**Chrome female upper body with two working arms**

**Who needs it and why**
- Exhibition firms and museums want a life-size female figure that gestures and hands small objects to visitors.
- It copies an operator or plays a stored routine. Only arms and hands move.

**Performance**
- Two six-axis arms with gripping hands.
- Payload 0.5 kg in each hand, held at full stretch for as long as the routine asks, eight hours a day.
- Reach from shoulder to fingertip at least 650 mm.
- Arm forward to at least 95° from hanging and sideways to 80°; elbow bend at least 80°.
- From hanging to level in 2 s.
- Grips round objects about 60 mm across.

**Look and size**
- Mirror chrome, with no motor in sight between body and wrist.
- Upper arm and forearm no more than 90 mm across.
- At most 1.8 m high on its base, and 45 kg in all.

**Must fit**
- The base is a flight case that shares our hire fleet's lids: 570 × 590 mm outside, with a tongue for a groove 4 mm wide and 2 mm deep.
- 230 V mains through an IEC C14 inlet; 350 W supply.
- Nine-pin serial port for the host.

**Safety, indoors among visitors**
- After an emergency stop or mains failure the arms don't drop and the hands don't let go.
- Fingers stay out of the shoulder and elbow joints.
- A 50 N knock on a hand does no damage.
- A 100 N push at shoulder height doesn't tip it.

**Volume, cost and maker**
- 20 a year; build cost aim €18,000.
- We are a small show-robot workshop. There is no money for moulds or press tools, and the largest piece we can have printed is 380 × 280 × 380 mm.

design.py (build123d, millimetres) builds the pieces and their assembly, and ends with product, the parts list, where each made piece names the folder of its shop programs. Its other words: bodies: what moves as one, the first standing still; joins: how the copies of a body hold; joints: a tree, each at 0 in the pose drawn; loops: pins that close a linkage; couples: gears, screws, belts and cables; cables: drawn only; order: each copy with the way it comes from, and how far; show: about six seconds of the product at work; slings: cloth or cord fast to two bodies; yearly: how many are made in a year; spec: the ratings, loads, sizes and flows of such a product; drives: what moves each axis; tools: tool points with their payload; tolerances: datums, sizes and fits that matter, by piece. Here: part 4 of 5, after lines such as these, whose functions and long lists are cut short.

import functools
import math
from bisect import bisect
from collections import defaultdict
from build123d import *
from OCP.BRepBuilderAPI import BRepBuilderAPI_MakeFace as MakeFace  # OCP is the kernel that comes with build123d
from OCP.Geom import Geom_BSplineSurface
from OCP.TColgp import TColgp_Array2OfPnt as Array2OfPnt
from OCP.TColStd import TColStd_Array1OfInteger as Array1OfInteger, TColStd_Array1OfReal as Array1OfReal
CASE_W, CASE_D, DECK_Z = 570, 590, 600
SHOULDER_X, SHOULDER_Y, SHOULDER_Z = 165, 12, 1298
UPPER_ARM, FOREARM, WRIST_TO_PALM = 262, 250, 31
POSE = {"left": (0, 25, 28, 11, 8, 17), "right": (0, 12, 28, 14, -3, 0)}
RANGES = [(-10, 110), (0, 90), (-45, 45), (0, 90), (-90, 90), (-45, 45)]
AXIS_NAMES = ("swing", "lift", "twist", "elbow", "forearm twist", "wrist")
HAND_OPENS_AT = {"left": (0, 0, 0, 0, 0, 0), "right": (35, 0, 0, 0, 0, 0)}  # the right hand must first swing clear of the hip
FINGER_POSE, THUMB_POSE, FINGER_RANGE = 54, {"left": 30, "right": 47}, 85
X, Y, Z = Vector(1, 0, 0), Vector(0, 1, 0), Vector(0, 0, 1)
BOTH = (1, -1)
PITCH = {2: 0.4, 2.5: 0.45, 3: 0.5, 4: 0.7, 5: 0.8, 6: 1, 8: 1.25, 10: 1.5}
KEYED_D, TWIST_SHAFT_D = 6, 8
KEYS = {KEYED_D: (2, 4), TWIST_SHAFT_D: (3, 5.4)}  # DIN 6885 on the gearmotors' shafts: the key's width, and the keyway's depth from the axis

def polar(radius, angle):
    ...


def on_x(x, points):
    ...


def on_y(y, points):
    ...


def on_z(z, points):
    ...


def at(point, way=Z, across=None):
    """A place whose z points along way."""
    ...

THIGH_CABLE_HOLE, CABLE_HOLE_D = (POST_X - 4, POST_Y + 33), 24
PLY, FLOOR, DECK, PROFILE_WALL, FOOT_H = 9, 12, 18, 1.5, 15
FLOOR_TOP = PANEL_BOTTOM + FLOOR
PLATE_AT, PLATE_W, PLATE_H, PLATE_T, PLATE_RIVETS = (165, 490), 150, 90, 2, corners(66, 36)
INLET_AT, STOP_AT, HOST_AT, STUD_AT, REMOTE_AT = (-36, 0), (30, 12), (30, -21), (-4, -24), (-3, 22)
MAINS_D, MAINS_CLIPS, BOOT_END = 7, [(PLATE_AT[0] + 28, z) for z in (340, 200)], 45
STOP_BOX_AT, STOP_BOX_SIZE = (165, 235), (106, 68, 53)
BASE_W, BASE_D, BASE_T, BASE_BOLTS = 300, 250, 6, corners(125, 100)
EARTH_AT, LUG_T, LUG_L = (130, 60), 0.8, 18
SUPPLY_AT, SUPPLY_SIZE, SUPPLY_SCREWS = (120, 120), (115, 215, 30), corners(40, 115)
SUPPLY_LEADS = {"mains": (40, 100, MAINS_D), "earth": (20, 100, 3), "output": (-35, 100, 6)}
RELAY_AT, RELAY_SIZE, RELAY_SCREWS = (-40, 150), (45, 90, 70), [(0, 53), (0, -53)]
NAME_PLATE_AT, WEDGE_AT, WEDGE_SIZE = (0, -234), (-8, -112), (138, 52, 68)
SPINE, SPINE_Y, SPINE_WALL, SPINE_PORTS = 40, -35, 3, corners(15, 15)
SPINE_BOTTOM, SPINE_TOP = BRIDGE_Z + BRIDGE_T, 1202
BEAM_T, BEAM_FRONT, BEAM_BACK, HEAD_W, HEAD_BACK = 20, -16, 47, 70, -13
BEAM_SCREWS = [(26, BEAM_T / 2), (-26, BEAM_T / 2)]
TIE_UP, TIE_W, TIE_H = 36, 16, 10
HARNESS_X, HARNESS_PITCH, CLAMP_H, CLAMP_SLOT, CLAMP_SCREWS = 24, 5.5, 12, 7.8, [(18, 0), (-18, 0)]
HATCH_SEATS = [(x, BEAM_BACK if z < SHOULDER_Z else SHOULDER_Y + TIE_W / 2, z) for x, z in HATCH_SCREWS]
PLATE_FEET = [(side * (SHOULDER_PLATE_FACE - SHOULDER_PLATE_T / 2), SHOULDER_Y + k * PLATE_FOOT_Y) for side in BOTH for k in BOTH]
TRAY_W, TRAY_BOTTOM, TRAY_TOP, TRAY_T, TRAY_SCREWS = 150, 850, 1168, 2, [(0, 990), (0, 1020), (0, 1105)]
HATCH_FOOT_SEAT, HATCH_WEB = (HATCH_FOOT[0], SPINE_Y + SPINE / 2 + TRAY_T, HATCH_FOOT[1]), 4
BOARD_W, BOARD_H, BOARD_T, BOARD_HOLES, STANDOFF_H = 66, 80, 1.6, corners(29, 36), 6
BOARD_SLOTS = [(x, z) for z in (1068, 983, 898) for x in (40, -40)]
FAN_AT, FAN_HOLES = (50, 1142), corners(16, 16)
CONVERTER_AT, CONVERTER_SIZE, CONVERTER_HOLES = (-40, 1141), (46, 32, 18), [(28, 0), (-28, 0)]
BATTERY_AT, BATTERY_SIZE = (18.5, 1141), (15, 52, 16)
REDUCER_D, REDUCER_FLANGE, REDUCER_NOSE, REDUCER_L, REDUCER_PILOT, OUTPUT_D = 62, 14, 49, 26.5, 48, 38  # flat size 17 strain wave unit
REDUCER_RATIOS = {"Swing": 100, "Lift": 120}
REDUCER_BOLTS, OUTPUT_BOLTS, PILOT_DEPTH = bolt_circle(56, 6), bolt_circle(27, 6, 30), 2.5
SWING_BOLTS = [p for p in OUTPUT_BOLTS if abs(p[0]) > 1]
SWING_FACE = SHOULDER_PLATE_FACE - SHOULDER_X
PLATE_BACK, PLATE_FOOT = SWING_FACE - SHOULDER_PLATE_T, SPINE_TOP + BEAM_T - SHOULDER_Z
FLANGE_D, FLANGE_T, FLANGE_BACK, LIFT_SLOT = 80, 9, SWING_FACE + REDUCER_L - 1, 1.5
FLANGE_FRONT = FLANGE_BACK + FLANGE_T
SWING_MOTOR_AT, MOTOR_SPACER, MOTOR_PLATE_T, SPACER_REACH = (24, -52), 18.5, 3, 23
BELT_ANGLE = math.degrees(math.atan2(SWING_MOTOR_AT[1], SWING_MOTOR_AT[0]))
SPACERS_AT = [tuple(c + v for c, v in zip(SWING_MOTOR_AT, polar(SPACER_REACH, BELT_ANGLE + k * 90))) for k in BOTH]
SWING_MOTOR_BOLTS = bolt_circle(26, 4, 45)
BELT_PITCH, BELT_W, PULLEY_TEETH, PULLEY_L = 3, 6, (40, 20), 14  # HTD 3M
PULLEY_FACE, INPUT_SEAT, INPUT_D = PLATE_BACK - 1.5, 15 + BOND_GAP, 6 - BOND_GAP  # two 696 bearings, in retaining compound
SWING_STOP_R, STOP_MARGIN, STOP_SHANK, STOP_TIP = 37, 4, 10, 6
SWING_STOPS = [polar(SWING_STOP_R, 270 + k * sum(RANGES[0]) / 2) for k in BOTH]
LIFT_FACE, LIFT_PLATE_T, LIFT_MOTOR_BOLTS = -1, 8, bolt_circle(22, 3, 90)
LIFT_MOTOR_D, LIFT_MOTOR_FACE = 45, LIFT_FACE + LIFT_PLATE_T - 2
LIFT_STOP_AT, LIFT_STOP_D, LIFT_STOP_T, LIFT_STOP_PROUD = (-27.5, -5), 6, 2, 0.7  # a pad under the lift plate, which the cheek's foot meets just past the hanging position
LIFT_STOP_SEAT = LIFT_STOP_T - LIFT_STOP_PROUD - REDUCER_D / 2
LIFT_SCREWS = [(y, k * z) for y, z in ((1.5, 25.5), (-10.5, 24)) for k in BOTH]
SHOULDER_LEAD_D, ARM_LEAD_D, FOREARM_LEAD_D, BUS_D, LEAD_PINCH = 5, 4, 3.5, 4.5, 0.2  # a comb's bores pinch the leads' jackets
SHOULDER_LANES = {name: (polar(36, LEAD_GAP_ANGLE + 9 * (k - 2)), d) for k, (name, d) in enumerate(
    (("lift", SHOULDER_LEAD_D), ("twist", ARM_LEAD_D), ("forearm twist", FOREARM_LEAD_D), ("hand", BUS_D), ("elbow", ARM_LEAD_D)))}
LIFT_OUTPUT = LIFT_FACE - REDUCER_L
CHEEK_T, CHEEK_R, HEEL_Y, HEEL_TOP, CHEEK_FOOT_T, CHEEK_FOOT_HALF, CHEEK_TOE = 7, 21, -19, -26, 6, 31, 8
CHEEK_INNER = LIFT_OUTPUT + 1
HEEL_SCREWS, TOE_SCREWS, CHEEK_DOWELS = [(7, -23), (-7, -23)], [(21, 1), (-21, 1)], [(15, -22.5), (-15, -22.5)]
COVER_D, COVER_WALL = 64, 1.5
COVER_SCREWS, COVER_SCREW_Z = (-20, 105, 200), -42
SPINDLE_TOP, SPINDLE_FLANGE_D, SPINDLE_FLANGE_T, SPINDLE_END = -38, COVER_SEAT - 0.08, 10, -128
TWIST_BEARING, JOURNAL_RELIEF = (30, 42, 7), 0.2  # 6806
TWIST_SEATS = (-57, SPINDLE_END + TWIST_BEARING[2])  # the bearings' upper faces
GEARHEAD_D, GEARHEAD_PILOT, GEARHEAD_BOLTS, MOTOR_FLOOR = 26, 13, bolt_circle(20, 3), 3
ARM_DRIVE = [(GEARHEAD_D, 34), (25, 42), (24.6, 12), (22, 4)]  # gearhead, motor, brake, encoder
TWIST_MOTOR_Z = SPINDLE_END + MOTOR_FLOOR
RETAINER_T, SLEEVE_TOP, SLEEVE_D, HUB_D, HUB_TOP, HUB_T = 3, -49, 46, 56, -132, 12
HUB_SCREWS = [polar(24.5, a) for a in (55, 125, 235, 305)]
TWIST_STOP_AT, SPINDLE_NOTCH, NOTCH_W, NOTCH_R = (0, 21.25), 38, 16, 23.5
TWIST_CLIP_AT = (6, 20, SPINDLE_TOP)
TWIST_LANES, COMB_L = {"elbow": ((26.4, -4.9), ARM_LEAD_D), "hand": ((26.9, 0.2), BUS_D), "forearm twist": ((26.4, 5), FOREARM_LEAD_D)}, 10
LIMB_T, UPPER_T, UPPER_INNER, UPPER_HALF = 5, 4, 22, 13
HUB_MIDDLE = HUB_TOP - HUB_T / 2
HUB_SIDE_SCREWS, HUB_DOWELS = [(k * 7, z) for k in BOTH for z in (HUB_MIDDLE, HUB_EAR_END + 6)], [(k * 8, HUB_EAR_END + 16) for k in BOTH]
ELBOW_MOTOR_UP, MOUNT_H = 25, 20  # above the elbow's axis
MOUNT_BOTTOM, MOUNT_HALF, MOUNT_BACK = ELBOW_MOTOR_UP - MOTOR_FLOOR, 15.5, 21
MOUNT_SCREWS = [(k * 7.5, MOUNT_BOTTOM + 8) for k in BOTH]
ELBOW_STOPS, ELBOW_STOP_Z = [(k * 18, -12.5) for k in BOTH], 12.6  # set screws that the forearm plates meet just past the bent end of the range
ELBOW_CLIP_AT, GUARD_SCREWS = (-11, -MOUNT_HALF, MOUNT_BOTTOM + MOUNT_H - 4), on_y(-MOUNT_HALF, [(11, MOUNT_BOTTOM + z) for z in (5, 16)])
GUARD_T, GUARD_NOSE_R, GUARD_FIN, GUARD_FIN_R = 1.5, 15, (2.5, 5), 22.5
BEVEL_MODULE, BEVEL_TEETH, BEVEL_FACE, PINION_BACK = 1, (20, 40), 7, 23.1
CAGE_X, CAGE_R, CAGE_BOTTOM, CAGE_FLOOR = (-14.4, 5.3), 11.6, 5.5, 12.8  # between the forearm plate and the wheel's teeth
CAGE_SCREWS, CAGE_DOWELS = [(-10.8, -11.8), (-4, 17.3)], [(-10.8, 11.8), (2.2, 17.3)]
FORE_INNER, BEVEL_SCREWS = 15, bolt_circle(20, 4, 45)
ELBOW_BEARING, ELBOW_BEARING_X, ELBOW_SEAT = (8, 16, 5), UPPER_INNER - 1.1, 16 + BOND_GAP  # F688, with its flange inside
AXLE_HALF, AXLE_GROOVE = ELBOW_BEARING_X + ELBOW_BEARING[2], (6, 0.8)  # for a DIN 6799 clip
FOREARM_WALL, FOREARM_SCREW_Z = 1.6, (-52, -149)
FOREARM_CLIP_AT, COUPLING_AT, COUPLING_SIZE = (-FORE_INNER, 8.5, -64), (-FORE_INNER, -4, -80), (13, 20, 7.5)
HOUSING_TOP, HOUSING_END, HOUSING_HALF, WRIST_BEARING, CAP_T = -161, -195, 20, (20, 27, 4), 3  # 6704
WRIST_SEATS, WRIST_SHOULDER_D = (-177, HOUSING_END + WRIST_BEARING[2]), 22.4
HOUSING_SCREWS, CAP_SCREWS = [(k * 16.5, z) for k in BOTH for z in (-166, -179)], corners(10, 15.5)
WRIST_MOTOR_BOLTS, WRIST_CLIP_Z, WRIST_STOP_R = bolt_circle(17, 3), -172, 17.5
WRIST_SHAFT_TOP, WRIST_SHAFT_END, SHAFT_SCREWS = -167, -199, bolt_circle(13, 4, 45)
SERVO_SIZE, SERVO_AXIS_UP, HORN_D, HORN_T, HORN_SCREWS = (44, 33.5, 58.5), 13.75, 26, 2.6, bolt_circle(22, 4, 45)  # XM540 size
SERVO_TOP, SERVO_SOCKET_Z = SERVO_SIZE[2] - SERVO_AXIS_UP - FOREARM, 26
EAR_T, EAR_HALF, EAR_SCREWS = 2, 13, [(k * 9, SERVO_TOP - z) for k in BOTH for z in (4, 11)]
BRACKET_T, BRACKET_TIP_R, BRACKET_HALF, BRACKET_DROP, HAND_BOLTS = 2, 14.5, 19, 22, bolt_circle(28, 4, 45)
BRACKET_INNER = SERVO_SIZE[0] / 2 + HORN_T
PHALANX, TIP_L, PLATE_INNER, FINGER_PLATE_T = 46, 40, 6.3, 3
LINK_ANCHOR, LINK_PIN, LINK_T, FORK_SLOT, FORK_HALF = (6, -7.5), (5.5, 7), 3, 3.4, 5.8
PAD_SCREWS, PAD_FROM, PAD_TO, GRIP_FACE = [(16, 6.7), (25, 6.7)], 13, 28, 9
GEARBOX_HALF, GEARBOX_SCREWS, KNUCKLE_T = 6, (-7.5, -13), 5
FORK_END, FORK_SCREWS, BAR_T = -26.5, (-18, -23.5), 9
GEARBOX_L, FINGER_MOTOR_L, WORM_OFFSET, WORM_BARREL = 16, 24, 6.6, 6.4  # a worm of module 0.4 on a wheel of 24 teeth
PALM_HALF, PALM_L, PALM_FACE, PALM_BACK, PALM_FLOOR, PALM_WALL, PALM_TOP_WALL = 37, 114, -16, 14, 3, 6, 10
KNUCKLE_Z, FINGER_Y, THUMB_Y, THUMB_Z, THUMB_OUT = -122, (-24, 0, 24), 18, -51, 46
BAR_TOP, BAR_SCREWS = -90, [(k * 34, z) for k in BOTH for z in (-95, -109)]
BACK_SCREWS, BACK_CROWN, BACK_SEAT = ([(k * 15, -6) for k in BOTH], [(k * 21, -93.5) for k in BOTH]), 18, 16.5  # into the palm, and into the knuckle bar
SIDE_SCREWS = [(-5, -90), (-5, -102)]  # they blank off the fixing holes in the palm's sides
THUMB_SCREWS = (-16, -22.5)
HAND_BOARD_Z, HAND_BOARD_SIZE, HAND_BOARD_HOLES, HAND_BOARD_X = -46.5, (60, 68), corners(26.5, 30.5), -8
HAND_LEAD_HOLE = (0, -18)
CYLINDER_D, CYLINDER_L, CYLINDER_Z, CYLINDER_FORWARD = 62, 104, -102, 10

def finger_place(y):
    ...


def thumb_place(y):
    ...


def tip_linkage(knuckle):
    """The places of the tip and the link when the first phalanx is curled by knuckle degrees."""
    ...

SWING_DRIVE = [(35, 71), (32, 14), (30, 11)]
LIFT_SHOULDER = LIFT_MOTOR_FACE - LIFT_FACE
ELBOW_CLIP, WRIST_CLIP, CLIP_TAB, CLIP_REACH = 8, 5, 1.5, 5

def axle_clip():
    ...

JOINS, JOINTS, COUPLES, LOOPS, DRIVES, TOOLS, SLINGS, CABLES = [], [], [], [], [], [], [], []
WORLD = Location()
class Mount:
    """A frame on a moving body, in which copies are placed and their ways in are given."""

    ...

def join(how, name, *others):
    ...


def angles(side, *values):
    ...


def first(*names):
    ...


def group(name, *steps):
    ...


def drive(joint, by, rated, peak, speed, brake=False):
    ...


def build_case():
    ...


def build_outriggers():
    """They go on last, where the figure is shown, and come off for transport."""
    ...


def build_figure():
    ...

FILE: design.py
class Arm:

    def __init__(self, side, sign):
        self.side, self.sign = side, sign
        swing, lift, twist, elbow, turn, wrist = self.pose = POSE[side]
        flip = Rot(0, 0, 0 if sign > 0 else 180)
        self.root = Mount(Pos(sign * SHOULDER_X, SHOULDER_Y, SHOULDER_Z) * flip)
        self.yoke = self.root.moved(Rot(-sign * swing, 0, 0), f"{side} shoulder")
        self.upper = self.yoke.moved(Rot(0, -lift, 0), f"{side} upper arm")
        self.twist = self.upper.moved(Rot(0, 0, -sign * twist), f"{side} elbow fork")
        self.fork = self.twist.moved(flip * Pos(0, 0, -UPPER_ARM))
        self.fore = self.fork.moved(Rot(-elbow, 0, 0), f"{side} forearm")
        self.housing = self.fore.moved(flip)
        self.wrist = self.housing.moved(Rot(0, 0, -sign * turn), f"{side} wrist")
        self.servo = self.wrist.moved(Pos(0, 0, -FOREARM))
        self.hand = self.servo.moved(Rot(-sign * wrist, 0, 0), f"{side} hand")
        self.palm = self.hand.moved(Pos(0, 0, -WRIST_TO_PALM))
        self.back = Y * sign  # toward the hatch, in the shoulder's frame

    def axis(self, name, on, moves, point, way, by, *rating, brake=False):
        on.hinge(f"{self.side} {name}", moves.body, point, way, RANGES[AXIS_NAMES.index(name)], self.pose[AXIS_NAMES.index(name)])
        drive(f"{self.side} {name}", by, *rating, brake)

    def shoulder_plate(self):
        """The whole belt stage is built and tensioned on the bench."""
        root, side, back = self.root, self.side, self.back
        rotor, self.input = root.moved(WORLD, f"{side} swing rotor"), root.moved(at((SWING_FACE, 0, 0), X, back), f"{side} swing input")
        self.plate, face, along = root.place("Shoulder plate"), PLATE_BACK - MOTOR_SPACER - MOTOR_PLATE_T, Vector(0, *polar(1, BELT_ANGLE))
        bearings = [root.bearing("696", (6, 15, 5), at((SWING_FACE - PILOT_DEPTH - depth, 0, 0), X), self.input.body, "frame") for depth in (10, 5)]
        input_shaft = self.input.place("Input shaft")
        join("glue", self.plate, *(outer for _, outer in bearings))
        join("glue", input_shaft, *(inner for inner, _ in bearings))
        motor = root.moved(at((face, *SWING_MOTOR_AT), X, along))
        self.swing_motor = [motor.place("Swing motor"), rotor.place("Swing motor shaft", at((face, *SWING_MOTOR_AT), X, back))]
        small, large = rotor.moved(at((PULLEY_FACE, *SWING_MOTOR_AT), -X, back)), root.moved(at((PULLEY_FACE, 0, 0), -X, back), self.input.body)
        pulleys, belt = [small.place("Small pulley"), large.place("Large pulley")], root.place("Belt", at((PULLEY_FACE - 1 - BELT_W, 0, 0), X, along))
        root.hinge(f"{side} swing rotor", rotor.body, (face, *SWING_MOTOR_AT), X * -self.sign)
        self.belt_stage = {"follows": f"{side} swing rotor", "drive": f"{side} swing input", "between": pulleys, "belt": belt}
        # The slack belt is hung on the large pulley; the small one then slides into its loop.
        return [group(f"{side} swing motor", first(motor.place("Motor plate")), motor.put(self.swing_motor, -Z, 25), motor.screws("cap", 3, 6, on_z(MOTOR_PLATE_T, SWING_MOTOR_BOLTS), Z),
                      motor.put(pulleys[0], Z, 20), small.screws("set", 3, 4, [(6.5, 0, 11)], X)),
                group(f"{side} shoulder plate", first(self.plate), *(root.put(pair, X, 20) for pair in bearings), root.put(input_shaft, X, 40),
                      root.put(pulleys[1], -X, 20), large.screws("set", 3, 4, [(6.5, 0, 11)], X), {"put": [belt], "in_place": "wound"},
                      root.put([root.place("Motor spacer", at((PLATE_BACK, y, z), -X)) for y, z in SPACERS_AT], -X, 10), root.put(f"@{side} swing motor", -X, 25),
                      root.screws("cap", 4, 30, on_x(face, SPACERS_AT), -X))]

    def reducer(self, axis, fixed, moving, turning, where):
        return [fixed.place(f"{axis} reducer housing", where), moving.place(f"{axis} reducer output", where), turning.place(f"{axis} wave generator")]

    def shoulder(self):
        root, yoke, upper, side = self.root, self.yoke, self.upper, self.side
        swing_gear = self.reducer("Swing", root, yoke, self.input, at((SWING_FACE, 0, 0), X, Y))
        stop_at = SWING_STOPS[self.sign > 0]
        stop = root.place("Stop post", at((SWING_FACE, *stop_at), X))
        join("glue", stop, self.plate)
        root.hinge(f"{side} swing input", self.input.body, (SWING_FACE, 0, 0), X * -self.sign)
        self.axis("swing", root, yoke, (FLANGE_BACK, 0, 0), X * -self.sign, self.swing_motor, 16, 30, 60, brake=True)
        COUPLES.append({"follows": f"{side} swing input", "drive": f"{side} swing", "ratio": -REDUCER_RATIOS["Swing"], "between": swing_gear[:0:-1], "unit": True})
        COUPLES.append(self.belt_stage)

        reducer_at, motor_at = at((0, LIFT_FACE, 0), -Y, X), at((0, LIFT_MOTOR_FACE, 0), -Y, X)
        rotor = yoke.moved(reducer_at, f"{side} lift rotor")
        lift_motor = [yoke.place("Lift motor", motor_at), rotor.place("Lift motor shaft", Pos(0, 0, -LIFT_SHOULDER))]
        lift_gear = self.reducer("Lift", yoke, upper, rotor, reducer_at)
        yoke.hinge(f"{side} lift rotor", rotor.body, (0, LIFT_FACE, 0), -Y)
        self.axis("lift", yoke, upper, (0, LIFT_OUTPUT, 0), -Y, lift_motor, 14, 25, 60, brake=True)
        COUPLES.append({"follows": f"{side} lift rotor", "drive": f"{side} lift", "ratio": -REDUCER_RATIOS["Lift"], "between": lift_gear[:0:-1], "unit": True})
        self.flange, comb = yoke.place("Shoulder flange"), yoke.place("Shoulder comb")
        join("glue", comb, self.flange)
        lift_plate, lift_stop = yoke.place("Lift plate"), yoke.place("Lift stop", Pos(*LIFT_STOP_AT, LIFT_STOP_SEAT))
        join("glue", lift_stop, lift_plate)
        hood = root.place("Lead hood")
        join("snap", hood, self.plate)
        return [root.put_along(hood, X * 18, Z * -1.5, X * 35), root.put(swing_gear, X, 50), root.screws("cap", 3, 25, on_x(SWING_FACE + REDUCER_FLANGE, REDUCER_BOLTS), X), *self.input.end_screw(),
                root.put(stop, X, 50), root.buffer(STOP_TIP, 3, (FLANGE_BACK + 0.3, *stop_at), X, stop),
                group(f"{side} yoke", first(self.flange), yoke.put(comb, -X, 12), yoke.put(lift_plate, X, 10), yoke.screws("countersunk", 5, 16, on_x(FLANGE_BACK, LIFT_SCREWS), -X, locked=True),
                      yoke.put(lift_stop, -Z, 10)),
                root.put(f"@{side} yoke", X, 30), yoke.screws("cap", 4, 10, on_x(FLANGE_FRONT - 4.2, SWING_BOLTS), X, 16),
                yoke.put(lift_motor, Y, 45), yoke.screws("countersunk", 3, 8, on_y(LIFT_FACE + PILOT_DEPTH, LIFT_MOTOR_BOLTS), -Y, 15),
                yoke.put(lift_gear, -Y, 45), yoke.screws("cap", 3, 20, on_y(LIFT_FACE - REDUCER_FLANGE, REDUCER_BOLTS), -Y), *rotor.end_screw()]

    def upper_arm(self):
        upper, twist, fork_, side = self.upper, self.twist, self.fork, self.side
        spindle, cheek = upper.place("Twist spindle"), upper.place("Arm cheek")
        dowels = [upper.dowel(3, 12, (x, y, SPINDLE_TOP - 6), Z, [spindle]) for x, y in CHEEK_DOWELS]
        stop = upper.dowel(4, 16, (*TWIST_STOP_AT, SPINDLE_TOP - 0.5), -Z, [spindle], stop=True)
        sleeve, hub = twist.place("Twist sleeve"), twist.place("Twist hub")
        bearings = [twist.bearing("6806", TWIST_BEARING, at((0, 0, z), -Z), upper.body, twist.body) for z in TWIST_SEATS]
        join("press", spindle, *(inner for inner, _ in bearings))  # a k5 seat, drawn at its nominal size
        motor = [upper.place("Twist gearmotor", at((0, 0, TWIST_MOTOR_Z), -Z, X)), twist.place("Twist gearmotor shaft", at((0, 0, TWIST_MOTOR_Z), -Z, X))]
        self.axis("twist", upper, twist, (0, 0, SPINDLE_END), Z * -self.sign, motor, 6, 7.5, 90, brake=True)

        pinion = fork_.moved(Rot(0, 0, 90 + self.pose[3] * BEVEL_TEETH[1] / BEVEL_TEETH[0]), f"{side} elbow pinion")
        self.elbow_motor = [fork_.place("Elbow gearmotor", at((0, 0, ELBOW_MOTOR_UP), -Z, X)), pinion.place("Elbow gearmotor shaft", at((0, 0, ELBOW_MOTOR_UP), -Z, X))]
        self.pinion = pinion.place("Bevel pinion")
        fork_.hinge(f"{side} elbow pinion", pinion.body, (0, 0, ELBOW_MOTOR_UP), Z)
        mount, cage, bush = fork_.place("Elbow mount"), fork_.place("Pinion cage"), fork_.place("Pinion bush", Pos(0, 0, CAGE_FLOOR))
        join("press", bush, cage)  # its oversize is drawn at the nominal size
        spacers = [twist.place("Twist spacer", Pos(0, 0, TWIST_SEATS[1])), upper.place("Inner spacer", Pos(0, 0, TWIST_SEATS[1]))]
        steps = [group(f"{side} sleeve", first(sleeve), twist.put(bearings[0], -Z, 80), twist.put(spacers, -Z, 75), twist.put(bearings[1], -Z, 15)),
                 group(f"{side} pinion cage", first(cage), fork_.put(bush, Z, 20)),
                 group(f"{side} elbow drive", first(mount), fork_.put([fork_.dowel(3, 12, (x, y, MOUNT_BOTTOM - 6), Z, [mount]) for x, y in CAGE_DOWELS], -Z, 10), fork_.put(self.elbow_motor, Z, 40),
                       fork_.screws("countersunk", 3, 6, on_z(MOUNT_BOTTOM, GEARHEAD_BOLTS), -Z), fork_.put(self.pinion, -Z, 20),
                       fork_.put(f"@{side} pinion cage", -Z, 20), fork_.screws("cap", 3, 25, on_z(CAGE_BOTTOM, CAGE_SCREWS), -Z, locked=True),
                       fork_.screws("set", 3, 20, on_z(ELBOW_STOP_Z + 20, ELBOW_STOPS), Z, 32), fork_.put(fork_.place("Elbow guard"), -Y, 35),
                       fork_.screws("button", 3, 6, [Vector(p) - Y * GUARD_T for p in GUARD_SCREWS], -Y), *fork_.clip(ELBOW_CLIP, ELBOW_CLIP_AT, -Y, X))]
        main = [first(spindle), upper.put(stop, -Z, 20), upper.buffer(4, 4, (*TWIST_STOP_AT, SPINDLE_TOP - 12), -Z, stop), upper.put(dowels, Z, 10), upper.put(motor, Z, 115),
                *upper.clip(ARM_LEAD_D, TWIST_CLIP_AT, Z, -X),
                upper.put(cheek, Z, 10), upper.screws("cap", 5, 16, on_z(SPINDLE_TOP - SPINDLE_FLANGE_T + 5.2, HEEL_SCREWS), -Z, 22, locked=True),
                upper.screws("countersunk", 5, 16, on_z(SPINDLE_TOP + CHEEK_FOOT_T, TOE_SCREWS), Z, locked=True), upper.put(f"@{side} sleeve", -Z, 100),
                upper.put(upper.place("Twist retainer", Pos(0, 0, SPINDLE_END - RETAINER_T)), -Z, 20), upper.screws("countersunk", 3, 10, on_z(SPINDLE_END - RETAINER_T, GEARHEAD_BOLTS), -Z),
                twist.put(hub, -Z, 20), twist.screws("cap", 3, 20, on_z(HUB_TOP - HUB_T, HUB_SCREWS), -Z),
                *(twist.screws("set", 4, 8, [way * (tip + 8) + Z * HUB_MIDDLE], way, 22) for way, tip in ((X, KEYS[TWIST_SHAFT_D][1] - 0.2), (Y, TWIST_SHAFT_D / 2)))]
        for k, half in enumerate((fork_, fork_.moved(Rot(0, 0, 180)))):
            plate, rings = half.place("Upper arm plate", Pos(UPPER_INNER, 0, 0)), half.bearing("F688", ELBOW_BEARING, at((ELBOW_BEARING_X, 0, 0), X), self.fore.body, twist.body, True)
            join("glue", plate, rings[1])
            steps.append(group(f"{side} upper plate {k + 1}", first(plate), half.put(rings, -X, 10)))
            at_hub = half.moved(Pos(UPPER_INNER + UPPER_T, 0, UPPER_ARM))
            main += [half.put(f"@{side} upper plate {k + 1}", X, 20), at_hub.screws("button", 4, 12, on_x(0, HUB_SIDE_SCREWS), X),
                     at_hub.put([at_hub.dowel(3, 12, spot, -X, [hub]) for spot in on_x(0, HUB_DOWELS)], X, 14),
                     *([] if k else [half.put(f"@{side} elbow drive", -Y, 60)]), half.screws("countersunk", 4, 10, on_x(UPPER_INNER + UPPER_T, MOUNT_SCREWS), X, locked=True)]
        for mount, angle, top, holder in ((upper, SPINDLE_NOTCH, SPINDLE_TOP, spindle), (twist, 90, HUB_TOP + 8, sleeve)):
            notched = mount.moved(Rot(0, 0, angle) * Pos(0, 0, top))
            comb = notched.place("Twist comb")
            join("glue", comb, holder)
            main.append(notched.put(comb, X, 10))
        # The leads are pushed into the combs sideways, with their plugs on, before the cover slides over them.
        self.upper_cover = upper.place("Upper arm cover")
        main += [upper.put(self.upper_cover, -Z, 240), *(upper.screws("button", 3, 6, [(*polar(COVER_D / 2, a), COVER_SCREW_Z)], Vector(*polar(1, a))) for a in COVER_SCREWS)]
        return steps, main

    def forearm(self):
        fore, housing, wrist, servo, side = self.fore, self.housing, self.wrist, self.servo, self.side
        case, spindle = housing.place("Wrist housing"), wrist.place("Wrist shaft")
        motor = [housing.place("Wrist gearmotor", at((0, 0, HOUSING_TOP), -Z, X)), wrist.place("Wrist gearmotor shaft", at((0, 0, HOUSING_TOP), -Z, X))]
        bearings = [housing.bearing("6704", WRIST_BEARING, at((0, 0, z), -Z), wrist.body, fore.body) for z in WRIST_SEATS]
        join("press", spindle, *(inner for inner, _ in bearings))  # a k5 seat, drawn at its nominal size
        stop = housing.dowel(3, 12, (0, WRIST_STOP_R, HOUSING_END + 5.4), -Z, [case], stop=True)
        self.axis("forearm twist", housing, wrist, (0, 0, HOUSING_END), Z * -self.sign, motor, 1.5, 2, 120)
        halves = (fore, fore.moved(Rot(0, 0, 180)))
        plates = [half.place("Forearm plate", Pos(FORE_INNER, 0, 0)) for half in halves]
        wheel, outer = fore.place("Bevel wheel", at((0, 0, 0), X, Y)), FORE_INNER + LIMB_T
        coupling = fore.place("Lead coupling", at(COUPLING_AT, X, -Z))
        join("glue", coupling, plates[1])
        self.axis("elbow", self.fork, fore, (0, 0, 0), -X, self.elbow_motor, 6, 9, 90, brake=True)
        COUPLES.append({"follows": f"{side} elbow pinion", "drive": f"{side} elbow", "ratio": BEVEL_TEETH[1] / BEVEL_TEETH[0], "between": [self.pinion, wheel]})
        steps = [group(f"{side} lead plate", first(plates[1]), fore.put(coupling, X, 10), *fore.clip(ELBOW_CLIP, FOREARM_CLIP_AT, X, Y)),
                 group(f"{side} wrist shaft", first(spindle), wrist.put(bearings[0], -Z, 30), wrist.put(wrist.place("Wrist spacer", Pos(0, 0, WRIST_SEATS[1])), -Z, 25), wrist.put(bearings[1], -Z, 12)),
                 group(f"{side} forearm", first(case), housing.put(motor, Z, 20), housing.screws("cap", 2, 6, on_z(HOUSING_TOP - MOTOR_FLOOR, WRIST_MOTOR_BOLTS), -Z, 40),
                       housing.put(housing.place("Wave washer", at((0, 0, WRIST_SEATS[0]))), -Z, 22), housing.put(f"@{side} wrist shaft", -Z, 35),
                       *housing.clip(WRIST_CLIP, (0, self.sign * HOUSING_HALF, WRIST_CLIP_Z), Y * self.sign, X),
                       housing.put(housing.place("Wrist cap", Pos(0, 0, HOUSING_END - CAP_T)), -Z, 10), housing.screws("countersunk", 3, 8, on_z(HOUSING_END - CAP_T, CAP_SCREWS), -Z),
                       housing.put(stop, -Z, 14), housing.buffer(3, 2.5, (0, WRIST_STOP_R, HOUSING_END - 4), -Z, stop),
                       fore.put(plates[0], X, 10), fore.screws("countersunk", 3, 10, on_x(outer, HOUSING_SCREWS), X), fore.put(wheel, -X, 10), fore.screws("countersunk", 3, 10, on_x(outer, BEVEL_SCREWS), X),
                       fore.put(f"@{side} lead plate", -X, 20), halves[1].screws("countersunk", 3, 10, on_x(outer, HOUSING_SCREWS), X))]
        self.fore_cover = housing.place("Forearm cover")
        self.wrist_servo = [servo.place("Wrist servo"), self.hand.place("Wrist servo horn")]
        self.axis("wrist", servo, self.hand, (0, 0, 0), X * -self.sign, self.wrist_servo, 1.5, 2.8, 120)
        axle, clip = fore.place("Elbow axle", at((AXLE_HALF, 0, 0), X)), fore.standard("E-clip 6", "DIN6799 6", axle_clip, at((-AXLE_HALF - 0.05, 0, 0), -X, -Y))
        join("snap", clip, axle)
        # The two leads that hang out of the upper arm are clipped in, and the forearm twist's is plugged, before the forearm's cover goes on.
        main = [self.fork.put(f"@{side} forearm", -Z, 45), fore.put(axle, X, 60), fore.put(clip, Y, 15), fore.put(self.fore_cover, -Z, 210),
                *(half.screws("button", 3, 10, [(outer + 6.1, 0, z) for z in FOREARM_SCREW_Z], X, 25) for half in halves),
                wrist.put(wrist.place("Servo mount"), -Z, 15), wrist.screws("countersunk", 3, 12, on_z(SERVO_TOP, SHAFT_SCREWS), -Z, locked=True), wrist.put(self.wrist_servo, -Z, 20),
                *(wrist.screws("cap", 2.5, 6, on_x(k * (SERVO_SIZE[0] / 2 + 0.05 + EAR_T), EAR_SCREWS), X * k) for k in BOTH)]
        return steps, main

    def digit(self, name, where, curl, thumb=False):
        base, name = self.palm.moved(where), f"{self.side} {name}"
        tip_at, link_at = tip_linkage(curl)
        phalanx, tip, link = base.moved(Rot(0, 0, curl), f"{name} phalanx"), base.moved(tip_at, f"{name} tip"), base.moved(link_at, f"{name} link")
        motor = [base.place("Finger gearmotor"), phalanx.place("Finger gearmotor shaft")]
        plates = [phalanx.place("Finger plate", Pos(0, 0, z)) for z in (PLATE_INNER, -PLATE_INNER - FINGER_PLATE_T)]
        end, rod, outer = tip.place("Finger tip"), link.place("Finger link"), PLATE_INNER + FINGER_PLATE_T + 2 * thumb
        base.hinge(name, phalanx.body, (0, 0, 0), Z, (0, FINGER_RANGE), curl, after=angles(self.side, *HAND_OPENS_AT[self.side]))
        phalanx.hinge(f"{name} tip", tip.body, (PHALANX, 0, 0), Z)
        base.hinge(f"{name} link", link.body, (*LINK_ANCHOR, 0), Z)
        LOOPS.append({"between": [tip.body, link.body], "at": tip.point(*LINK_PIN, 0), "axis": tip.way(Z)})
        drive(name, motor, 0.45, 0.7, 90)
        built = [group(f"{name} tip", first(end), tip.put(rod, Y, 25), tip.put(tip.dowel(2, 12, (*LINK_PIN, -6), Z, [end]), Z, 14), tip.put(tip.dowel(3, 18, (0, 0, -9), Z, [end]), Z, 20)),
                 group(name, first(*motor), phalanx.put(plates[1], -Z, 8), phalanx.put(phalanx.place("Finger pad"), Z, 15), phalanx.put(f"@{name} tip", Z, 25), phalanx.put(plates[0], Z, 8),
                       *([phalanx.put(phalanx.place("Thumb cap"), -Y, 30)] if thumb else []), *(phalanx.screws("cap", 2, 8 if thumb else 6, on_z(k * outer, PAD_SCREWS), Z * k) for k in BOTH))]
        lug = base.place("Thumb post" if thumb else "Knuckle fork")
        return [*built, group(f"{name} unit", first(lug), base.put(f"@{name}", Y, 25), base.screws("cap", 2, 6, [(x, -GEARBOX_HALF - KNUCKLE_T + 2, 0) for x in GEARBOX_SCREWS], -Y, 10, locked=True),
                              base.put(base.dowel(2, 10, (*LINK_ANCHOR, -5), Z, [lug]), Z, 14))]

    def hand_steps(self):
        hand, palm, side = self.hand, self.palm, self.side
        thumb_y = -self.sign * THUMB_Y
        body, bar = palm.place("Palm"), palm.place("Knuckle bar")
        fingers = [step for k, y in enumerate(FINGER_Y, 1) for step in self.digit(f"finger {k}", finger_place(y), FINGER_POSE)]
        thumb = self.digit("thumb", thumb_place(thumb_y), THUMB_POSE[side], True)
        card = palm.moved(at((HAND_BOARD_X, 0, HAND_BOARD_Z), X, Y))
        TOOLS.append({"on": body, "at": palm.point(PALM_FACE, 0, CYLINDER_Z), "payload_kg": 0.5})
        return [*fingers, *thumb,
                group(f"{side} fingers", first(bar), *(palm.put(f"@{side} finger {k + 1} unit", -Z, 25) for k in range(len(FINGER_Y))),
                      palm.screws("cap", 2.5, 8, [(BAR_T, y, KNUCKLE_Z - x) for y in FINGER_Y for x in FORK_SCREWS], X, locked=True)),
                group(f"{side} hand", first(body), palm.put(f"@{side} thumb unit", -X, 15), palm.screws("cap", 3, 6, [(PALM_FACE + PALM_FLOOR, thumb_y, THUMB_Z - y) for y in THUMB_SCREWS], X),
                      palm.put(f"@{side} fingers", -Z, 40), palm.screws("button", 3, 16, on_x(BAR_T, BAR_SCREWS), X),
                      card.put(card.place("Hand board"), Z, 30), card.screws("cap", 2.5, 6, on_z(BOARD_T, HAND_BOARD_HOLES), Z),
                      palm.put(palm.place("Hand back"), X, 25), *(palm.screws("button", 2.5, length, on_x(BACK_SEAT, screws), X) for length, screws in zip((8, 12), BACK_SCREWS)),
                      *(palm.screws("button", 3, 6, on_y(k * PALM_HALF, SIDE_SCREWS), Y * k) for k in BOTH),
                      palm.put(palm.place("Hand flange"), Z, 10), hand.put(hand.place("Wrist bracket"), Z, 10), hand.screws("cap", 3, 14, on_z(-BRACKET_DROP, HAND_BOLTS), Z))]

    def limb(self):
        upper, hand, side = self.upper, self.hand, self.side
        (upper_groups, upper_steps), (fore_groups, fore_steps) = self.upper_arm(), self.forearm()
        steps = [*upper_groups, *fore_groups, *self.hand_steps(),
                 group(f"{side} arm", *upper_steps, *fore_steps, hand.put(f"@{side} hand", -Z, 45), *(hand.screws("cap", 2.5, 4, on_x(k * (BRACKET_INNER + BRACKET_T), HORN_SCREWS), X * k) for k in BOTH)),
                 upper.put_along(f"@{side} arm", Y * -2, X * 80), upper.screws("countersunk", 4, 12, on_y(CHEEK_INNER - CHEEK_T, OUTPUT_BOLTS), -Y)]
        gaiters = [self.yoke.place(f"{side.title()} shoulder gaiter"), Mount(self.fork.where, upper.body).place(f"{side.title()} elbow gaiter", Rot(0, 0, -90))]
        # The gaiters are wrapped round; self-adhesive hook-and-loop tape shuts their seams and holds their hems
        join("glue", gaiters[0], self.flange, self.upper_cover)
        join("glue", gaiters[1], self.upper_cover, self.fore_cover)
        SLINGS.extend([[gaiters[0], self.yoke.body, upper.body], [gaiters[1], upper.body, self.fore.body]])
        held = self.palm.moved(at((PALM_FACE - CYLINDER_D / 2, -self.sign * CYLINDER_FORWARD, CYLINDER_Z), Y * -self.sign), f"{side} cylinder")
        JOINTS.append({"name": f"{side} cylinder", "type": "slide", "on": hand.body, "moves": held.body, "at": held.point(0, 0, 0), "axis": held.way(Z), "range": [0, CYLINDER_L], "loose": True})
        return [*steps, {"put": gaiters, "in_place": "tied"}, held.put(held.place("Red cylinder"), Z, CYLINDER_L)]


def build_robot():
    ground = Mount()
    steps = build_case() + build_figure()
    plates = [step for arm in ARMS for step in arm.shoulder_plate()]
    steps += [*plates, group("shoulder frame", first(ground.place("Shoulder beam", Pos(0, 0, SPINE_TOP))), *(arm.root.put(f"@{arm.side} shoulder plate", Z, 50) for arm in ARMS),
                             ground.screws("cap", 6, 30, on_z(SPINE_TOP, PLATE_FEET), -Z), ground.put(ground.place("Shoulder tie", Pos(0, SHOULDER_Y, SHOULDER_Z + TIE_UP)), Z, 20),
                             *(arm.root.screws("cap", 5, 16, [(SWING_FACE - 5.5, 0, TIE_UP)], X, 24) for arm in ARMS)),
              ground.put("@shoulder frame", Y, 160), ground.screws("cap", 6, 50, [(x, BEAM_BACK - 21, SPINE_TOP + z) for x, z in BEAM_SCREWS], Y, 75)]
    for arm in ARMS:
        clamp = ground.moved(at((arm.sign * HARNESS_X, BEAM_BACK, SPINE_TOP + BEAM_T / 2), Y, X))
        steps += [*arm.shoulder(), *arm.limb(), clamp.put(clamp.place("Harness clamp"), Z, 70), clamp.screws("cap", 3, 16, on_z(CLAMP_H, CLAMP_SCREWS), Z, 60)]
    loose = [ground.place("Green wedge", Pos(*WEDGE_AT, DECK_Z)), ground.place("Stop box", Pos(*STOP_BOX_AT, DECK_Z))]
    for name in loose:
        join("rests", name, "Deck-1")
    return [*steps, ground.put(ground.place("Hatch"), Y, 90), ground.screws("cap", 4, 12, [(x, y + HATCH_WEB, z) for x, y, z in HATCH_SEATS], Y, 70, locked=True),
            ground.screws("cap", 3, 10, [Vector(HATCH_FOOT_SEAT) + Y * HATCH_WEB], Y, 70, locked=True), ground.put(loose, Z, 20), *build_outriggers()]


ARMS = [Arm("left", 1), Arm("right", -1)]
ORDER = build_robot()

# ---------------------------------------------------------------- the electrics
# Mains     230 V 2 A: fused inlet with switch, under a boot > power supply, under a cover. Its earth goes to the connector plate, and on to the base plate and the frame.
# Logic     24 V 1 A: power supply > safety relay's terminal > motion board F2 > fan and trunk; each board makes its own 5 V.
# Motors    24 V 10 A: power supply > safety relay's first contact path > motion board F1 > trunk > a 5 A fuse on each driver and lift board > bridges.
# Brakes    24 V 1.2 A: power supply > safety relay's second contact path > motion board F5, 2 A > trunk > the eight coils, each with its switch to ground.
#           This rail meets the motor rail nowhere behind the relay, so a sinking arm's motors can't hold the brakes open.
# Hands     12 V 5 A: motor rail > converter > motion board F3 and F4, 3 A each > wrist servos and hand boards.
# Backup    3.6 V 0.1 mA: encoder battery > motion board > trunk > the ten arm encoders, which keep their count of turns on it.
# Stop      the two channels run through the button on the case and the one on the corded stop box, and hold the safety relay; only the box's reset button closes it again.
#           When it drops, the motor, hand and brake rails are cut, and springs shut the brakes of swing, lift, twist and elbow, whatever the controllers do. The fingers' worms hold the grip.
# Host      D-sub 9 > motion board, RS-232. The trunk and the two hand leads carry RS-485, which the motion board terminates and biases.
# Trunk     eleven cores, of them three of 0.5 mm2 each for the motor rail and ground; each board has one socket for it to come in by and one to go on.
# Drivers   two bridges with current sense, two brake outputs and two SSI inputs each. One lead with a Micro-Fit plug (5 A) takes a motor, its brake and its encoder:
#           board 1        both swings           3.1 A at most (10k), cores of 0.5 mm2
#           lift board     both lifts            3.8 A peak on three phases, 0.5 mm2
#           boards 2, 3    twist and elbow       1.38 A (34k8) and 1.65 A (27k4), which give 7.5 and 9 N m; 0.25 mm2; 2 is the right arm's
#           board 4        both forearm twists   0.6 A (93k1), 0.14 mm2, no brakes; the lead parts at a coupling in the forearm
#           The resistor in brackets sits in the lead's plug and sets its bridge's own limit, so that no drive can overload its gearhead.
# Wrists    each servo has its own bridge and absolute encoder, takes 1.2 A at its peak, and passes the hand lead on.
# Fingers   each hand board has four bridges, limited to 0.5 A, and four analogue inputs, with a motor lead and a potentiometer lead to each finger.
TRUNK_PLUGS, MOTOR_PLUGS, PLUG_H = [(12.5, -31), (-12.5, -31)], [(12, 32), (-12, 32)], 9
MOTION_PLUGS = {"supply": (-12, -32), "host": (14, -33), "trunk": (-17, -4), "converter": (-20, 18.5), "left hand": (-16, 33), "right hand": (0, 33), "fan": (12.5, 33), "battery": (21, 33)}
HAND_PLUG, THUMB_PLUGS = (0, HAND_LEAD_HOLE[1] - HAND_BOARD_Z), [(k * THUMB_Y, THUMB_Z - HAND_BOARD_Z) for k in BOTH]  # under the board, in the palm's windows
FINGER_PLUGS = [(-15, -29), (0, -29), (15, -29)]
TRUNK_D, FINGER_LEAD_D = 6, 1.5
UP_THE_BACK = {"left": {"lift": [(38, 42, 1150)], "twist": [(40, 23, 1045), (22, 39, 1135)], "forearm twist": [(22, 23, 1025), (18, 52, 1135)], "hand": [(22, 31, 1045), (17, 41, 1110)],
                        "elbow": [(25, 26, 1070), (12, 45, 1150)]},
               "right": {"lift": [(5, 35, 1140)], "twist": [(-25, 32, 1070), (-21, 46, 1125)], "forearm twist": [(-11, 22, 1070), (-18, 52, 1125)], "hand": [(-7, 32, 1045), (-23, 40, 1125)],
                         "elbow": [(-37, 25, 1045), (-31, 51, 1145)]}}
GROUND = Mount()


def via(mount, *points):
    return [(mount.body, Vector(mount.point(*p))) for p in points]


def cable(d, stops, finish="black rubber"):
    points, through = [p for _, p in stops], []
    for k, (body, point) in enumerate(stops):
        before, after = point - points[max(k - 1, 0)], points[min(k + 1, len(points) - 1)] - point
        way = before / before.length ** 2 + after / after.length ** 2 if before.length and after.length else before + after
        through.append([body, list(point), [round(v, 4) for v in way.normalized()]])
    CABLES.append({"d": d, "finish": finish, "through": through})


def bend(start, way, toward, radius):
    """The three points of a quarter turn."""
    return [Vector(start) + way * radius * math.sin(a) + toward * radius * (1 - math.cos(a)) for a in (0, math.pi / 4, math.pi / 2)]


def from_plug(slot, spot, toward, d):
    """Out of a plug on the tray, and round toward."""
    x, z = BOARD_SLOTS[slot]
    start = Vector(-x - spot[0], SPINE_Y + SPINE / 2 + TRAY_T + STANDOFF_H + BOARD_T + PLUG_H, z + spot[1])
    return via(GROUND, start - Y * 2, *bend(start, Y, toward.normalized(), 3.5 * d))

def wire_case():
    rear = lambda spot, depth: Vector(PLATE_AT[0] - spot[0], CASE_D / 2 - PROFILE_WALL + PLATE_T - depth, PLATE_AT[1] + spot[1])
    behind = lambda spot, depth, straight=5: via(GROUND, rear(spot, depth), *bend(rear(spot, depth + straight), -Y, -Z, 40))
    above = lambda unit, size, x, y, *_: via(GROUND, *((unit[0] + x, unit[1] + y, FLOOR_TOP + size[2] + h) for h in (0, 18, 40)))
    supply, relay = functools.partial(above, SUPPLY_AT, SUPPLY_SIZE), functools.partial(above, RELAY_AT, RELAY_SIZE)
    thigh = lambda k: via(GROUND, *((THIGH_CABLE_HOLE[0] + 5 * k, THIGH_CABLE_HOLE[1], z) for z in (520, DECK_Z - 30, DECK_Z + 20, 760)), (THIGH_CABLE_HOLE[0] - 14 + 12 * k, 32, 820))
    clipped = [(x + MAINS_D / 2 + CLIP_REACH, CASE_D / 2 - PROFILE_WALL - PLY - MAINS_D / 2 - 1.1, z + h) for x, z in MAINS_CLIPS for h in (15, 0, -15)]
    cable(MAINS_D, via(GROUND, rear(INLET_AT, 26)) + behind(INLET_AT, BOOT_END) + via(GROUND, *clipped) + supply(*SUPPLY_LEADS["mains"])[::-1])
    cable(3, supply(*SUPPLY_LEADS["earth"]) + via(GROUND.moved(Pos(EARTH_AT[0] + LUG_L, EARTH_AT[1], DECK_Z - DECK - BASE_T - LUG_T - 2)), (30, 20, -100), *bend((5, 0, 0), X, -Z, 25)[::-1], (0, 0, 0)), "green plastic")
    lug = lambda up, depth: rear((STUD_AT[0], STUD_AT[1] + LUG_L + up), PLATE_T + LUG_T + 2 + depth)
    earth_pin = (INLET_AT[0], INLET_AT[1] + 14)
    cable(3, via(GROUND, lug(0, 0), lug(4, 0), lug(16, 6), lug(22, 24), rear((STUD_AT[0] - 4, 8), 52), rear((INLET_AT[0] + 12, 13), 64), rear(earth_pin, BOOT_END + 4), rear(earth_pin, BOOT_END - 5), rear(earth_pin, 26)), "green plastic")
    cable(6, supply(*SUPPLY_LEADS["output"]) + via(GROUND, (75, 212, 170), (20, 195, 200), (-22, 183, 170)) + relay(12, 30)[::-1])
    cable(4, behind(STOP_AT, 44) + relay(-12, 30)[::-1])
    cable(5, behind(REMOTE_AT, 15, 45) + relay(0, 12)[::-1])
    plug, box_side = rear(REMOTE_AT, -42), Vector(STOP_BOX_AT[0], STOP_BOX_AT[1] + STOP_BOX_SIZE[1] / 2, DECK_Z + 20)
    cable(5, via(GROUND, *bend(plug, Y, Z, 25), *bend(box_side + Y * 50, Y, -Z, 40)[::-1], box_side))
    cable(6, relay(0, -30) + thigh(1)[:-1] + from_plug(5, MOTION_PLUGS["supply"], -Z, 6)[::-1])
    cable(4, via(GROUND, rear(HOST_AT, 12), rear(HOST_AT, 30), (100, 120, 450), (66, 45, 475)) + thigh(-1) + from_plug(5, MOTION_PLUGS["host"], -Z, 4)[::-1])


def wire_tray():
    inward, onward = TRUNK_PLUGS
    runs = [((5, MOTION_PLUGS["trunk"]), (4, onward)), ((4, inward), (2, inward)), ((2, onward), (0, inward)), ((0, onward), (1, inward)), ((1, onward), (3, onward))]
    for (a, here), (b, there) in runs:
        way = from_plug(b, there, Z, TRUNK_D)[0][1] - from_plug(a, here, Z, TRUNK_D)[0][1]
        cable(TRUNK_D, from_plug(a, here, way, TRUNK_D) + from_plug(b, there, -way, TRUNK_D)[::-1])
    face = SPINE_Y + SPINE / 2 + TRAY_T + STANDOFF_H
    cable(5, from_plug(5, MOTION_PLUGS["converter"], Z, 5) + via(GROUND, (62, 16, 1040), (63, 16, 1085), (-CONVERTER_AT[0] + 20, face + 14, 1112), (-CONVERTER_AT[0] + 18, face + 12, CONVERTER_AT[1] - CONVERTER_SIZE[1] / 2)))
    for k, colour in zip(BOTH, ("red plastic", "black plastic")):
        run = GROUND.moved(Pos(k * 1.25, 0, 0))
        pair = lambda name: from_plug(5, (MOTION_PLUGS[name][0] - k * 1.25, MOTION_PLUGS[name][1]), Z, 2)
        cable(1.5, pair("fan") + via(run, (4, 14, 990), (-18, 14, 1040), (-38, 14, 1085), (-FAN_AT[0], face + 9, 1112), (-FAN_AT[0], face + 6, FAN_AT[1] - 20)), colour)
        cable(1.5, pair("battery") + via(run, (-2, 10, 985), (-4, 10, 1020), (-14, 10, 1060), (-BATTERY_AT[0], 8, 1098), (-BATTERY_AT[0], face + 3, BATTERY_AT[1] - BATTERY_SIZE[1] / 2)), colour)


def alongside(track, offset):
    """A track of (radius, angle, z) about z, moved sideways on its cylinder, for leads that lie next to each other."""
    points = []
    for k, (radius, angle, z) in enumerate(track):
        (_, before, high), (_, after, low) = track[max(k - 1, 0)], track[min(k + 1, len(track) - 1)]
        slope = math.atan2(radius * math.radians(after - before), high - low)
        points.append((*polar(radius, angle + math.degrees(offset * math.cos(slope) / radius)), z + offset * math.sin(slope)))
    return points


def over_swing(arm, lane, name):
    """From the clamp on the beam to the comb, the lead winds round the hood; the winding opens and closes as the arm swings. Lane 2 lies outermost."""
    x, behind = arm.sign * (HARNESS_X + HARNESS_PITCH * lane), lambda radius, angle: polar(radius, 90 + arm.sign * (angle - 90))
    way = via(GROUND, *((x, BEAM_BACK + CLAMP_SLOT, SPINE_TOP + h) for h in (-4, 4, 16)))
    way += via(arm.root, (-137 + 4.8 * lane, arm.sign * 44.5, -32 - 2 * lane), (-117 + 3 * lane, *behind(45, 15 - 5 * lane)), (-95 + 1.5 * lane, *behind(47.5, 45 - 6.5 * lane)))
    (y, z), _ = SHOULDER_LANES[name]
    return way + via(arm.yoke, (-66, *behind(46.5, 71 - 7.5 * lane)), (-52, *behind(39, 85 - 8.6 * lane)), (FLANGE_BACK + 1, y, z), (FLANGE_FRONT - LIFT_SLOT, y, z))


def down_upper_arm(arm, name):
    """Over the lift motor in a bow that rises as the arm lifts; then between the two combs in a wave that the twist draws out."""
    (radius, offset), _ = TWIST_LANES[name]
    (y, _), _ = SHOULDER_LANES[name]
    rank, rise, end = ("forearm twist", "hand", "elbow").index(name), arm.pose[1] / 4, 90 - arm.sign * arm.pose[2]
    top, bottom = arm.upper.moved(Rot(0, 0, SPINDLE_NOTCH)), arm.twist.moved(Rot(0, 0, 90))
    wave = alongside([(27, SPINDLE_NOTCH, -50), (27, 55, -63), (27, 96, -84), (27, 44 + 0.6 * end, -106), (27, end, -124)], offset)
    way = via(arm.yoke, (-8, y + 9 - (1 + 0.2 * rank) * rise, 36.8 - rank * rise / 16), (16 + rise / 4 + 1.4 * rank, 16.5 - (2.4 + rise / 2) * rank, 23 + rise / 3 + 0.7 * rank))
    way += via(top, (radius + 2.5 + 0.9 * rise + rank * (rise - 5) / 4, offset - 3, rise - 15), (radius, offset, SPINDLE_TOP), (radius, offset, SPINDLE_TOP - COMB_L)) + via(arm.upper, *wave[1:3])
    return way + via(Mount(arm.upper.where, arm.twist.body), wave[3]) + via(bottom, *((radius, offset, z) for z in (HUB_TOP + 8, HUB_TOP - 2, HUB_TOP - HUB_T + 2)))


def past_elbow(arm, offset):
    """From the clip on the mount, round the guard and under the axle to the clip in the forearm: an S whose length hardly changes as the elbow bends."""
    reach, height = ELBOW_CLIP / 2 + CLIP_REACH, ELBOW_CLIP / 2 + 1.1
    x, y, z = Vector(ELBOW_CLIP_AT) + Vector(reach + offset, -height, 0)
    if arm.sign > 0:  # the left arm's notch lies at the back, so its leads first cross between the motor and the plate
        way = alongside([(27, 90, 118), (24.5, 105, 103), (19.5, 140, 88), (17.3, 185, 76), (19, 232, 64), (21, 259, 51), (21, 264, 42)], offset * 1.1)[1:-1]
    else:
        way = [(x + 3, -24, 85)]
    way = via(arm.fork, *way, (x, y, z + 4), (x, y, z - 4), (x, -21.5, 14), (x - 1, -17, -4.5))
    x, y, z = Vector(FOREARM_CLIP_AT) + Vector(height + offset, reach, 0)
    bow = 10 + 0.4 * arm.pose[3]  # the slack that the straight elbow takes up
    return way + via(arm.fore, (x + 1.5, bow, -36), (x, y, z + 6), (x, y, z - 4))


def wire_arm(arm):
    # Every lead is held on both sides of each joint, and is drawn with the length that the joint's whole range takes.
    sign, side = arm.sign, arm.side
    middle = 3 if sign > 0 else 2
    outward, inward = MOTOR_PLUGS[::-sign]
    plugs = {"lift": (1, outward), "twist": (middle, outward if sign > 0 else inward), "elbow": (middle, inward if sign > 0 else outward), "hand": (5, MOTION_PLUGS[f"{side} hand"]),
             "forearm twist": (4, outward)}
    # The swing motor's lead drops through a window in the shoulder beam.
    tail = PLATE_BACK - MOTOR_SPACER - MOTOR_PLATE_T - sum(length for _, length in SWING_DRIVE)
    cable(SHOULDER_LEAD_D, from_plug(0, inward, Z, SHOULDER_LEAD_D) + via(arm.root, (tail - 19, sign * 4, -102), (tail - 19, sign * 2 + 4, -78), (tail - 13, 18, -57), (tail, *SWING_MOTOR_AT)))
    for k, (name, (_, d)) in enumerate(SHOULDER_LANES.items()):
        rising = via(GROUND, *UP_THE_BACK[side][name])
        toward = rising[0][1] - from_plug(*plugs[name], Z, d)[0][1]
        way = from_plug(*plugs[name], toward - Y * toward.Y, d) + rising + over_swing(arm, sign * (2 - k), name)
        if name == "lift":
            cable(d, way + via(arm.yoke, (-22, 13.5, 30.5), (-11, 16, 19)))
            continue
        if name == "twist":  # it arches across the lift motor's tail
            x, y, z = Vector(TWIST_CLIP_AT) + Vector(-d / 2 - CLIP_REACH, 0, d / 2 + 1.1)
            way += via(arm.yoke, (-21, 9.5, 35.5), (-4, 25, 28), (12, 34, 18)) + via(arm.upper, (18, 37, -10), (4, 36, -28), (x, y + 4, z), (x, y, z), (x, ARM_DRIVE[-1][0] / 2, z))
            cable(d, way)
            continue
        way += down_upper_arm(arm, name)
        if name == "elbow":
            (radius, offset), _ = TWIST_LANES[name]
            cable(d, way + via(arm.twist, *bend((-offset, radius, HUB_TOP - HUB_T - 1), -Z, -Y, 15)[1:]))
            continue
        way += past_elbow(arm, BUS_D / 2 if name == "forearm twist" else -FOREARM_LEAD_D / 2)
        if name == "forearm twist":
            socket, half = Vector(COUPLING_AT) + X * COUPLING_SIZE[2] / 2, Y * COUPLING_SIZE[1] / 2
            cable(d, way + via(arm.fore, socket + Vector(2.3, 18, 3.3), socket + half + Y, socket + half - Y))
            cable(d, via(arm.fore, socket - half + Y, *bend(socket - half, -Y, Vector(0.6, 0, -0.8), 11), *bend((2, -14, -97.6), -Y, Vector(-0.6, 0, 0.8), 11)[1::-1], (2, -10.5, -97.6)))
            continue
        # Out of the cover and round the open loop to the servo, and on from there to the hand.
        angle, loop = (90, [(44, 30), (58, 10), (56, -8), (42, -12), (35, 4)]) if sign > 0 else (-42, [(52, 33), (74, 7), (72, -16), (52, -22), (40, -2)])
        socket = lambda y: (0, y * (SERVO_SIZE[1] / 2 - 4), SERVO_SOCKET_Z)
        way += via(arm.fore, (-11.5, 19.5, -82), (sign * 4 - 3, 23, -120))
        way += via(arm.housing, *((WRIST_CLIP / 2 + CLIP_REACH, sign * (HOUSING_HALF + WRIST_CLIP / 2 + 1.1), WRIST_CLIP_Z + h) for h in (14, 0, -7)), (8, sign * 26, HOUSING_END))
        way += via(arm.servo, *((*polar(r, angle), z) for r, z in loop[:-1]), (*polar(loop[-1][0], angle * 0.5 + sign * 45), loop[-1][1]), (0, sign * 29, 20), socket(sign))
        cable(d, way)
        cable(d, via(arm.servo, socket(-sign), (-2, -sign * 26, 23), (-14, -sign * 34, 8)) +
              via(arm.palm, (-35, -sign * 28, 14), (-45, -sign * 12, -5), (-34, -sign * 2, HAND_LEAD_HOLE[1] + 1), (PALM_FACE, *HAND_LEAD_HOLE), (HAND_BOARD_X, *HAND_LEAD_HOLE)))
    motor_end = GEARBOX_L + FINGER_MOTOR_L
    on_board = lambda spot, up: (HAND_BOARD_X + BOARD_T + up, spot[0], HAND_BOARD_Z + spot[1])
    for run in (arm.palm.moved(Pos(0, k * FINGER_LEAD_D, 0)) for k in BOTH):
        for y, plug in zip(FINGER_Y, FINGER_PLUGS):
            cable(FINGER_LEAD_D, via(run, on_board(plug, 4), on_board(plug, 8), (6, (y + 2 * plug[0]) / 3, -80), (3.5, y, -84.5), (0, y, KNUCKLE_Z + motor_end - 4)))
        cable(FINGER_LEAD_D, via(run, (HAND_BOARD_X, -sign * THUMB_Y, THUMB_Z), (PALM_FACE - THUMB_OUT + motor_end, -sign * THUMB_Y, THUMB_Z)))


wire_case()
wire_tray()
for arm in ARMS:
    wire_arm(arm)


# ---------------------------------------------------------------- materials, finishes and what is bought
ALUMINIUM, SHEET, STEEL = "aluminium 6061-T6", "aluminium 5052-H32", "mild steel S235"
BLUE, GREY = "#2f3f94 paint", "#8c838a paint"
MADE = {
    ("PA12", "chrome"): ["Hip shell", "Waist shell", "Chest shell", "Head shell", "Hatch", "Forearm cover"],
    ("PA12", BLUE): ["Hand back", "Thumb cap"],
    ("PA12", "white plastic"): ["Lead hood", "Shoulder comb", "Twist comb", "Elbow guard"],
    ("plywood", "#6e2a3a paint"): ["Front panel"],
    ("plywood", GREY): ["Side panel", "Rear panel", "Floor", "Door"],
    ("plywood", "#121212 paint"): ["Deck"],
    ("aluminium 6063-T6", "aluminium"): ["Corner angle", "Hinge angle", "Front angle", "Side angle", "Ledge", "Front rim", "Side rim", "Door trim", "Spine"],
    ("aluminium 6063-T6", "chrome"): ["Upper arm cover"],
    ("stainless steel 304", "stainless steel"): ["Name plate"],
    (SHEET, "aluminium"): ["Connector plate", "Tray", "Motor plate", "Wrist bracket"],
    (SHEET, "#e3b21c paint"): ["Outrigger"],
    (STEEL, "zinc steel"): ["Base plate", "Thigh post", "Outrigger backing"],
    ("steel C45", "blackened steel"): ["Input shaft", "Stop post", "Elbow axle"],
    (ALUMINIUM, "aluminium"): ["Pelvis bridge", "Spine head", "Shoulder beam", "Shoulder tie", "Shoulder plate", "Motor spacer", "Shoulder flange", "Lift plate", "Arm cheek", "Twist sleeve",
                               "Twist spacer", "Inner spacer", "Twist retainer", "Upper arm plate", "Elbow mount", "Pinion cage", "Forearm plate", "Wrist housing", "Wrist spacer", "Wrist cap",
                               "Servo mount", "Hand flange"],
    ("aluminium 7075-T6", "aluminium"): ["Twist spindle", "Twist hub", "Wrist shaft"],
    ("aluminium 7075-T6", BLUE): ["Finger plate"],
    (ALUMINIUM, BLUE): ["Palm", "Thumb post", "Finger tip"],
    (ALUMINIUM, "#1c2050 paint"): ["Knuckle bar", "Knuckle fork", "Finger pad", "Finger link"],
    ("FR4", "green plastic"): ["Motion board", "Driver board", "Lift board", "Hand board"],
}


def tapped(d, points, way, depth):
    return [{"male": False, "d": d, "pitch": PITCH[d], "from": list(p), "to": list(Vector(p) - way * depth)} for p in points]


def unit(bought, finish, grams, material="steel", **more):
    return {"bought": bought, "finish": finish, "material": material, "grams": grams, **more}


REDUCERS = {axis: f"strain wave reducer size 17, {ratio}:1, flat, with crossed roller bearing and lip seal" for axis, ratio in REDUCER_RATIOS.items()}
ENCODER = "multi-turn absolute encoder (SSI, battery-backed)"
SWING_MOTOR = f"DC motor 35 mm, 24 V 30 W slow winding, 0.11 N m at 1.6 A, 0.2 N m at 3 A, with spring-applied brake 0.14 N m and {ENCODER}"
LIFT_MOTOR = f"flat brushless three-phase motor 45 mm, 24 V 40 W slow winding, 0.16 N m at 2 A, 0.29 N m at 3.8 A, with spring-applied brake 0.14 N m and {ENCODER}"
# The twist and elbow brakes hold 6.9 and 7.8 N m at the joint against 5 of load; a harder push slips them, at about the gearheads' peak.
TWIST_MOTOR = f"geared DC motor 26 mm, 24 V 20 W, reinforced planetary 231:1, 6 N m at 1.1 A, keyed shaft 8, with spring-applied brake 0.03 N m and {ENCODER}"
ELBOW_MOTOR = f"geared DC motor 26 mm, 24 V 20 W, reinforced planetary 130:1, 3.4 N m at 1.1 A, keyed shaft 8 stepped to 6, with spring-applied brake 0.03 N m and {ENCODER}"
WRIST_MOTOR = f"geared DC motor 22 mm, 24 V 6 W, planetary 157:1, 1.5 N m, keyed shaft, with {ENCODER}"
SERVO = "RS-485 bus servo XM540-W270, 12 V, 272:1, 2.1 N m lasting, 10.6 N m stall, with absolute encoder"
FINGER_MOTOR = "worm-geared DC motor 12 x 24, 12 V 2.5 W, spur stages and steel worm 800:1, 0.45 N m, with a slip clutch 0.8 N m in the wheel and a potentiometer on the output"
HINGE = "butt hinge 50 x 60, plated steel"
GEARHEAD_THREADS = tapped(3, on_z(0, GEARHEAD_BOLTS), Z, 5)
CLOTH_FINISH = dict(finish="black fabric", material="fabric")
BOUGHT = {
    "Brace": unit("flight case corner brace 46 x 28", "chrome", 19), "Top brace": unit("flight case corner brace 60 x 28", "chrome", 25),
    "Latch": unit("draw latch 32 x 68", "chrome", 40), "Front latch": unit("draw latch 32 x 90", "chrome", 45), "Open latch": unit("draw latch 32 x 90, shown open", "chrome", 45),
    "Handle": unit("sprung case handle 116 x 68", "chrome", 180), "Keeper": unit("raised catch plate for a draw latch, 28 x 24", "chrome", 18),
    "Hinge fixed leaf": unit(HINGE, "chrome", 22), "Hinge moving leaf": unit(HINGE, "chrome", 18),
    "Foot": unit("rubber case foot 30 x 16.5, with a steel washer moulded in", "black rubber", 13, "rubber"),
    "Deck insert": unit("screw-in wood insert M8 x 13", "zinc steel", 7, threads=[{"male": True, "d": 13, "pitch": -3, "from": [0, 0, 0], "to": [0, 0, 13]}, *tapped(8, [(0, 0, 0)], -Z, 13)]),
    "Earth lock washer": unit("serrated lock washer DIN 6798 A 4.3", "zinc steel", 0.2), "Earth lug": unit("crimp ring terminal M4, 1.5 mm2", "tinned copper", 0.8, "copper"),
    "Earth screw": {"bought": "ISO4762 M4x6"}, "Earth nut": {"bought": "ISO4032 M4"},
    "Power supply": unit("enclosed power supply 230 V to 24 V 350 W", "aluminium", 760, "aluminium"),
    "Safety relay": unit("two-channel safety relay 24 V with monitored manual reset and two contact paths, 16 A", "yellow plastic", 300, "PA6"),
    "Mains inlet": unit("IEC 60320 C14 snap-in inlet with switch and 4 A fuse, 230 V", "black plastic", 30, "PA6"),
    "Emergency stop button": unit("latching emergency stop button 22 mm, two channels, 24 V", "red plastic", 45, "PA6"),
    "Stop box": unit("control station with latching emergency stop button (two channels) and reset button, 24 V, 5 m cord", "yellow plastic", 220, "PC"),
    "Stop socket": unit("M12 panel socket, eight pins, with plug", "black plastic", 30, "PA6"),
    "Inlet boot": unit("insulating boot for a C14 inlet module", "black rubber", 8, "rubber"), "Boot clamp": unit("cable tie 3.6 x 200", "black plastic", 1, "PA6"),
    "Terminal cover": unit("screw-on terminal cover for the power supply, V-0", "black plastic", 20, "PC"),
    "Encoder battery": unit("encoder backup battery, lithium 3.6 V 2.4 Ah, not rechargeable, with protection diode, lead and plug", "black plastic", 20),
    "Host port": unit("D-sub 9 snap-in socket", "zinc steel", 8),
    "Harness clamp": unit("split five-way cable clamp, rubber lined", "black plastic", 4, "PA6"), "Base grommet": unit("rubber edging strip 6 x 2, cut to length", "black rubber", 1, "rubber"),
    "Thermal pad": unit("self-adhesive thermal gap pad 48 x 14 x 6, 6 W/mK", "grey rubber", 12, "silicone"),
    "Fan": unit("fan 40 x 10, 24 V 1 W", "black plastic", 16, "PBT-GF30"), "Converter": unit("DC-DC converter 24 V to 12 V 5 A", "aluminium", 60, "aluminium"),
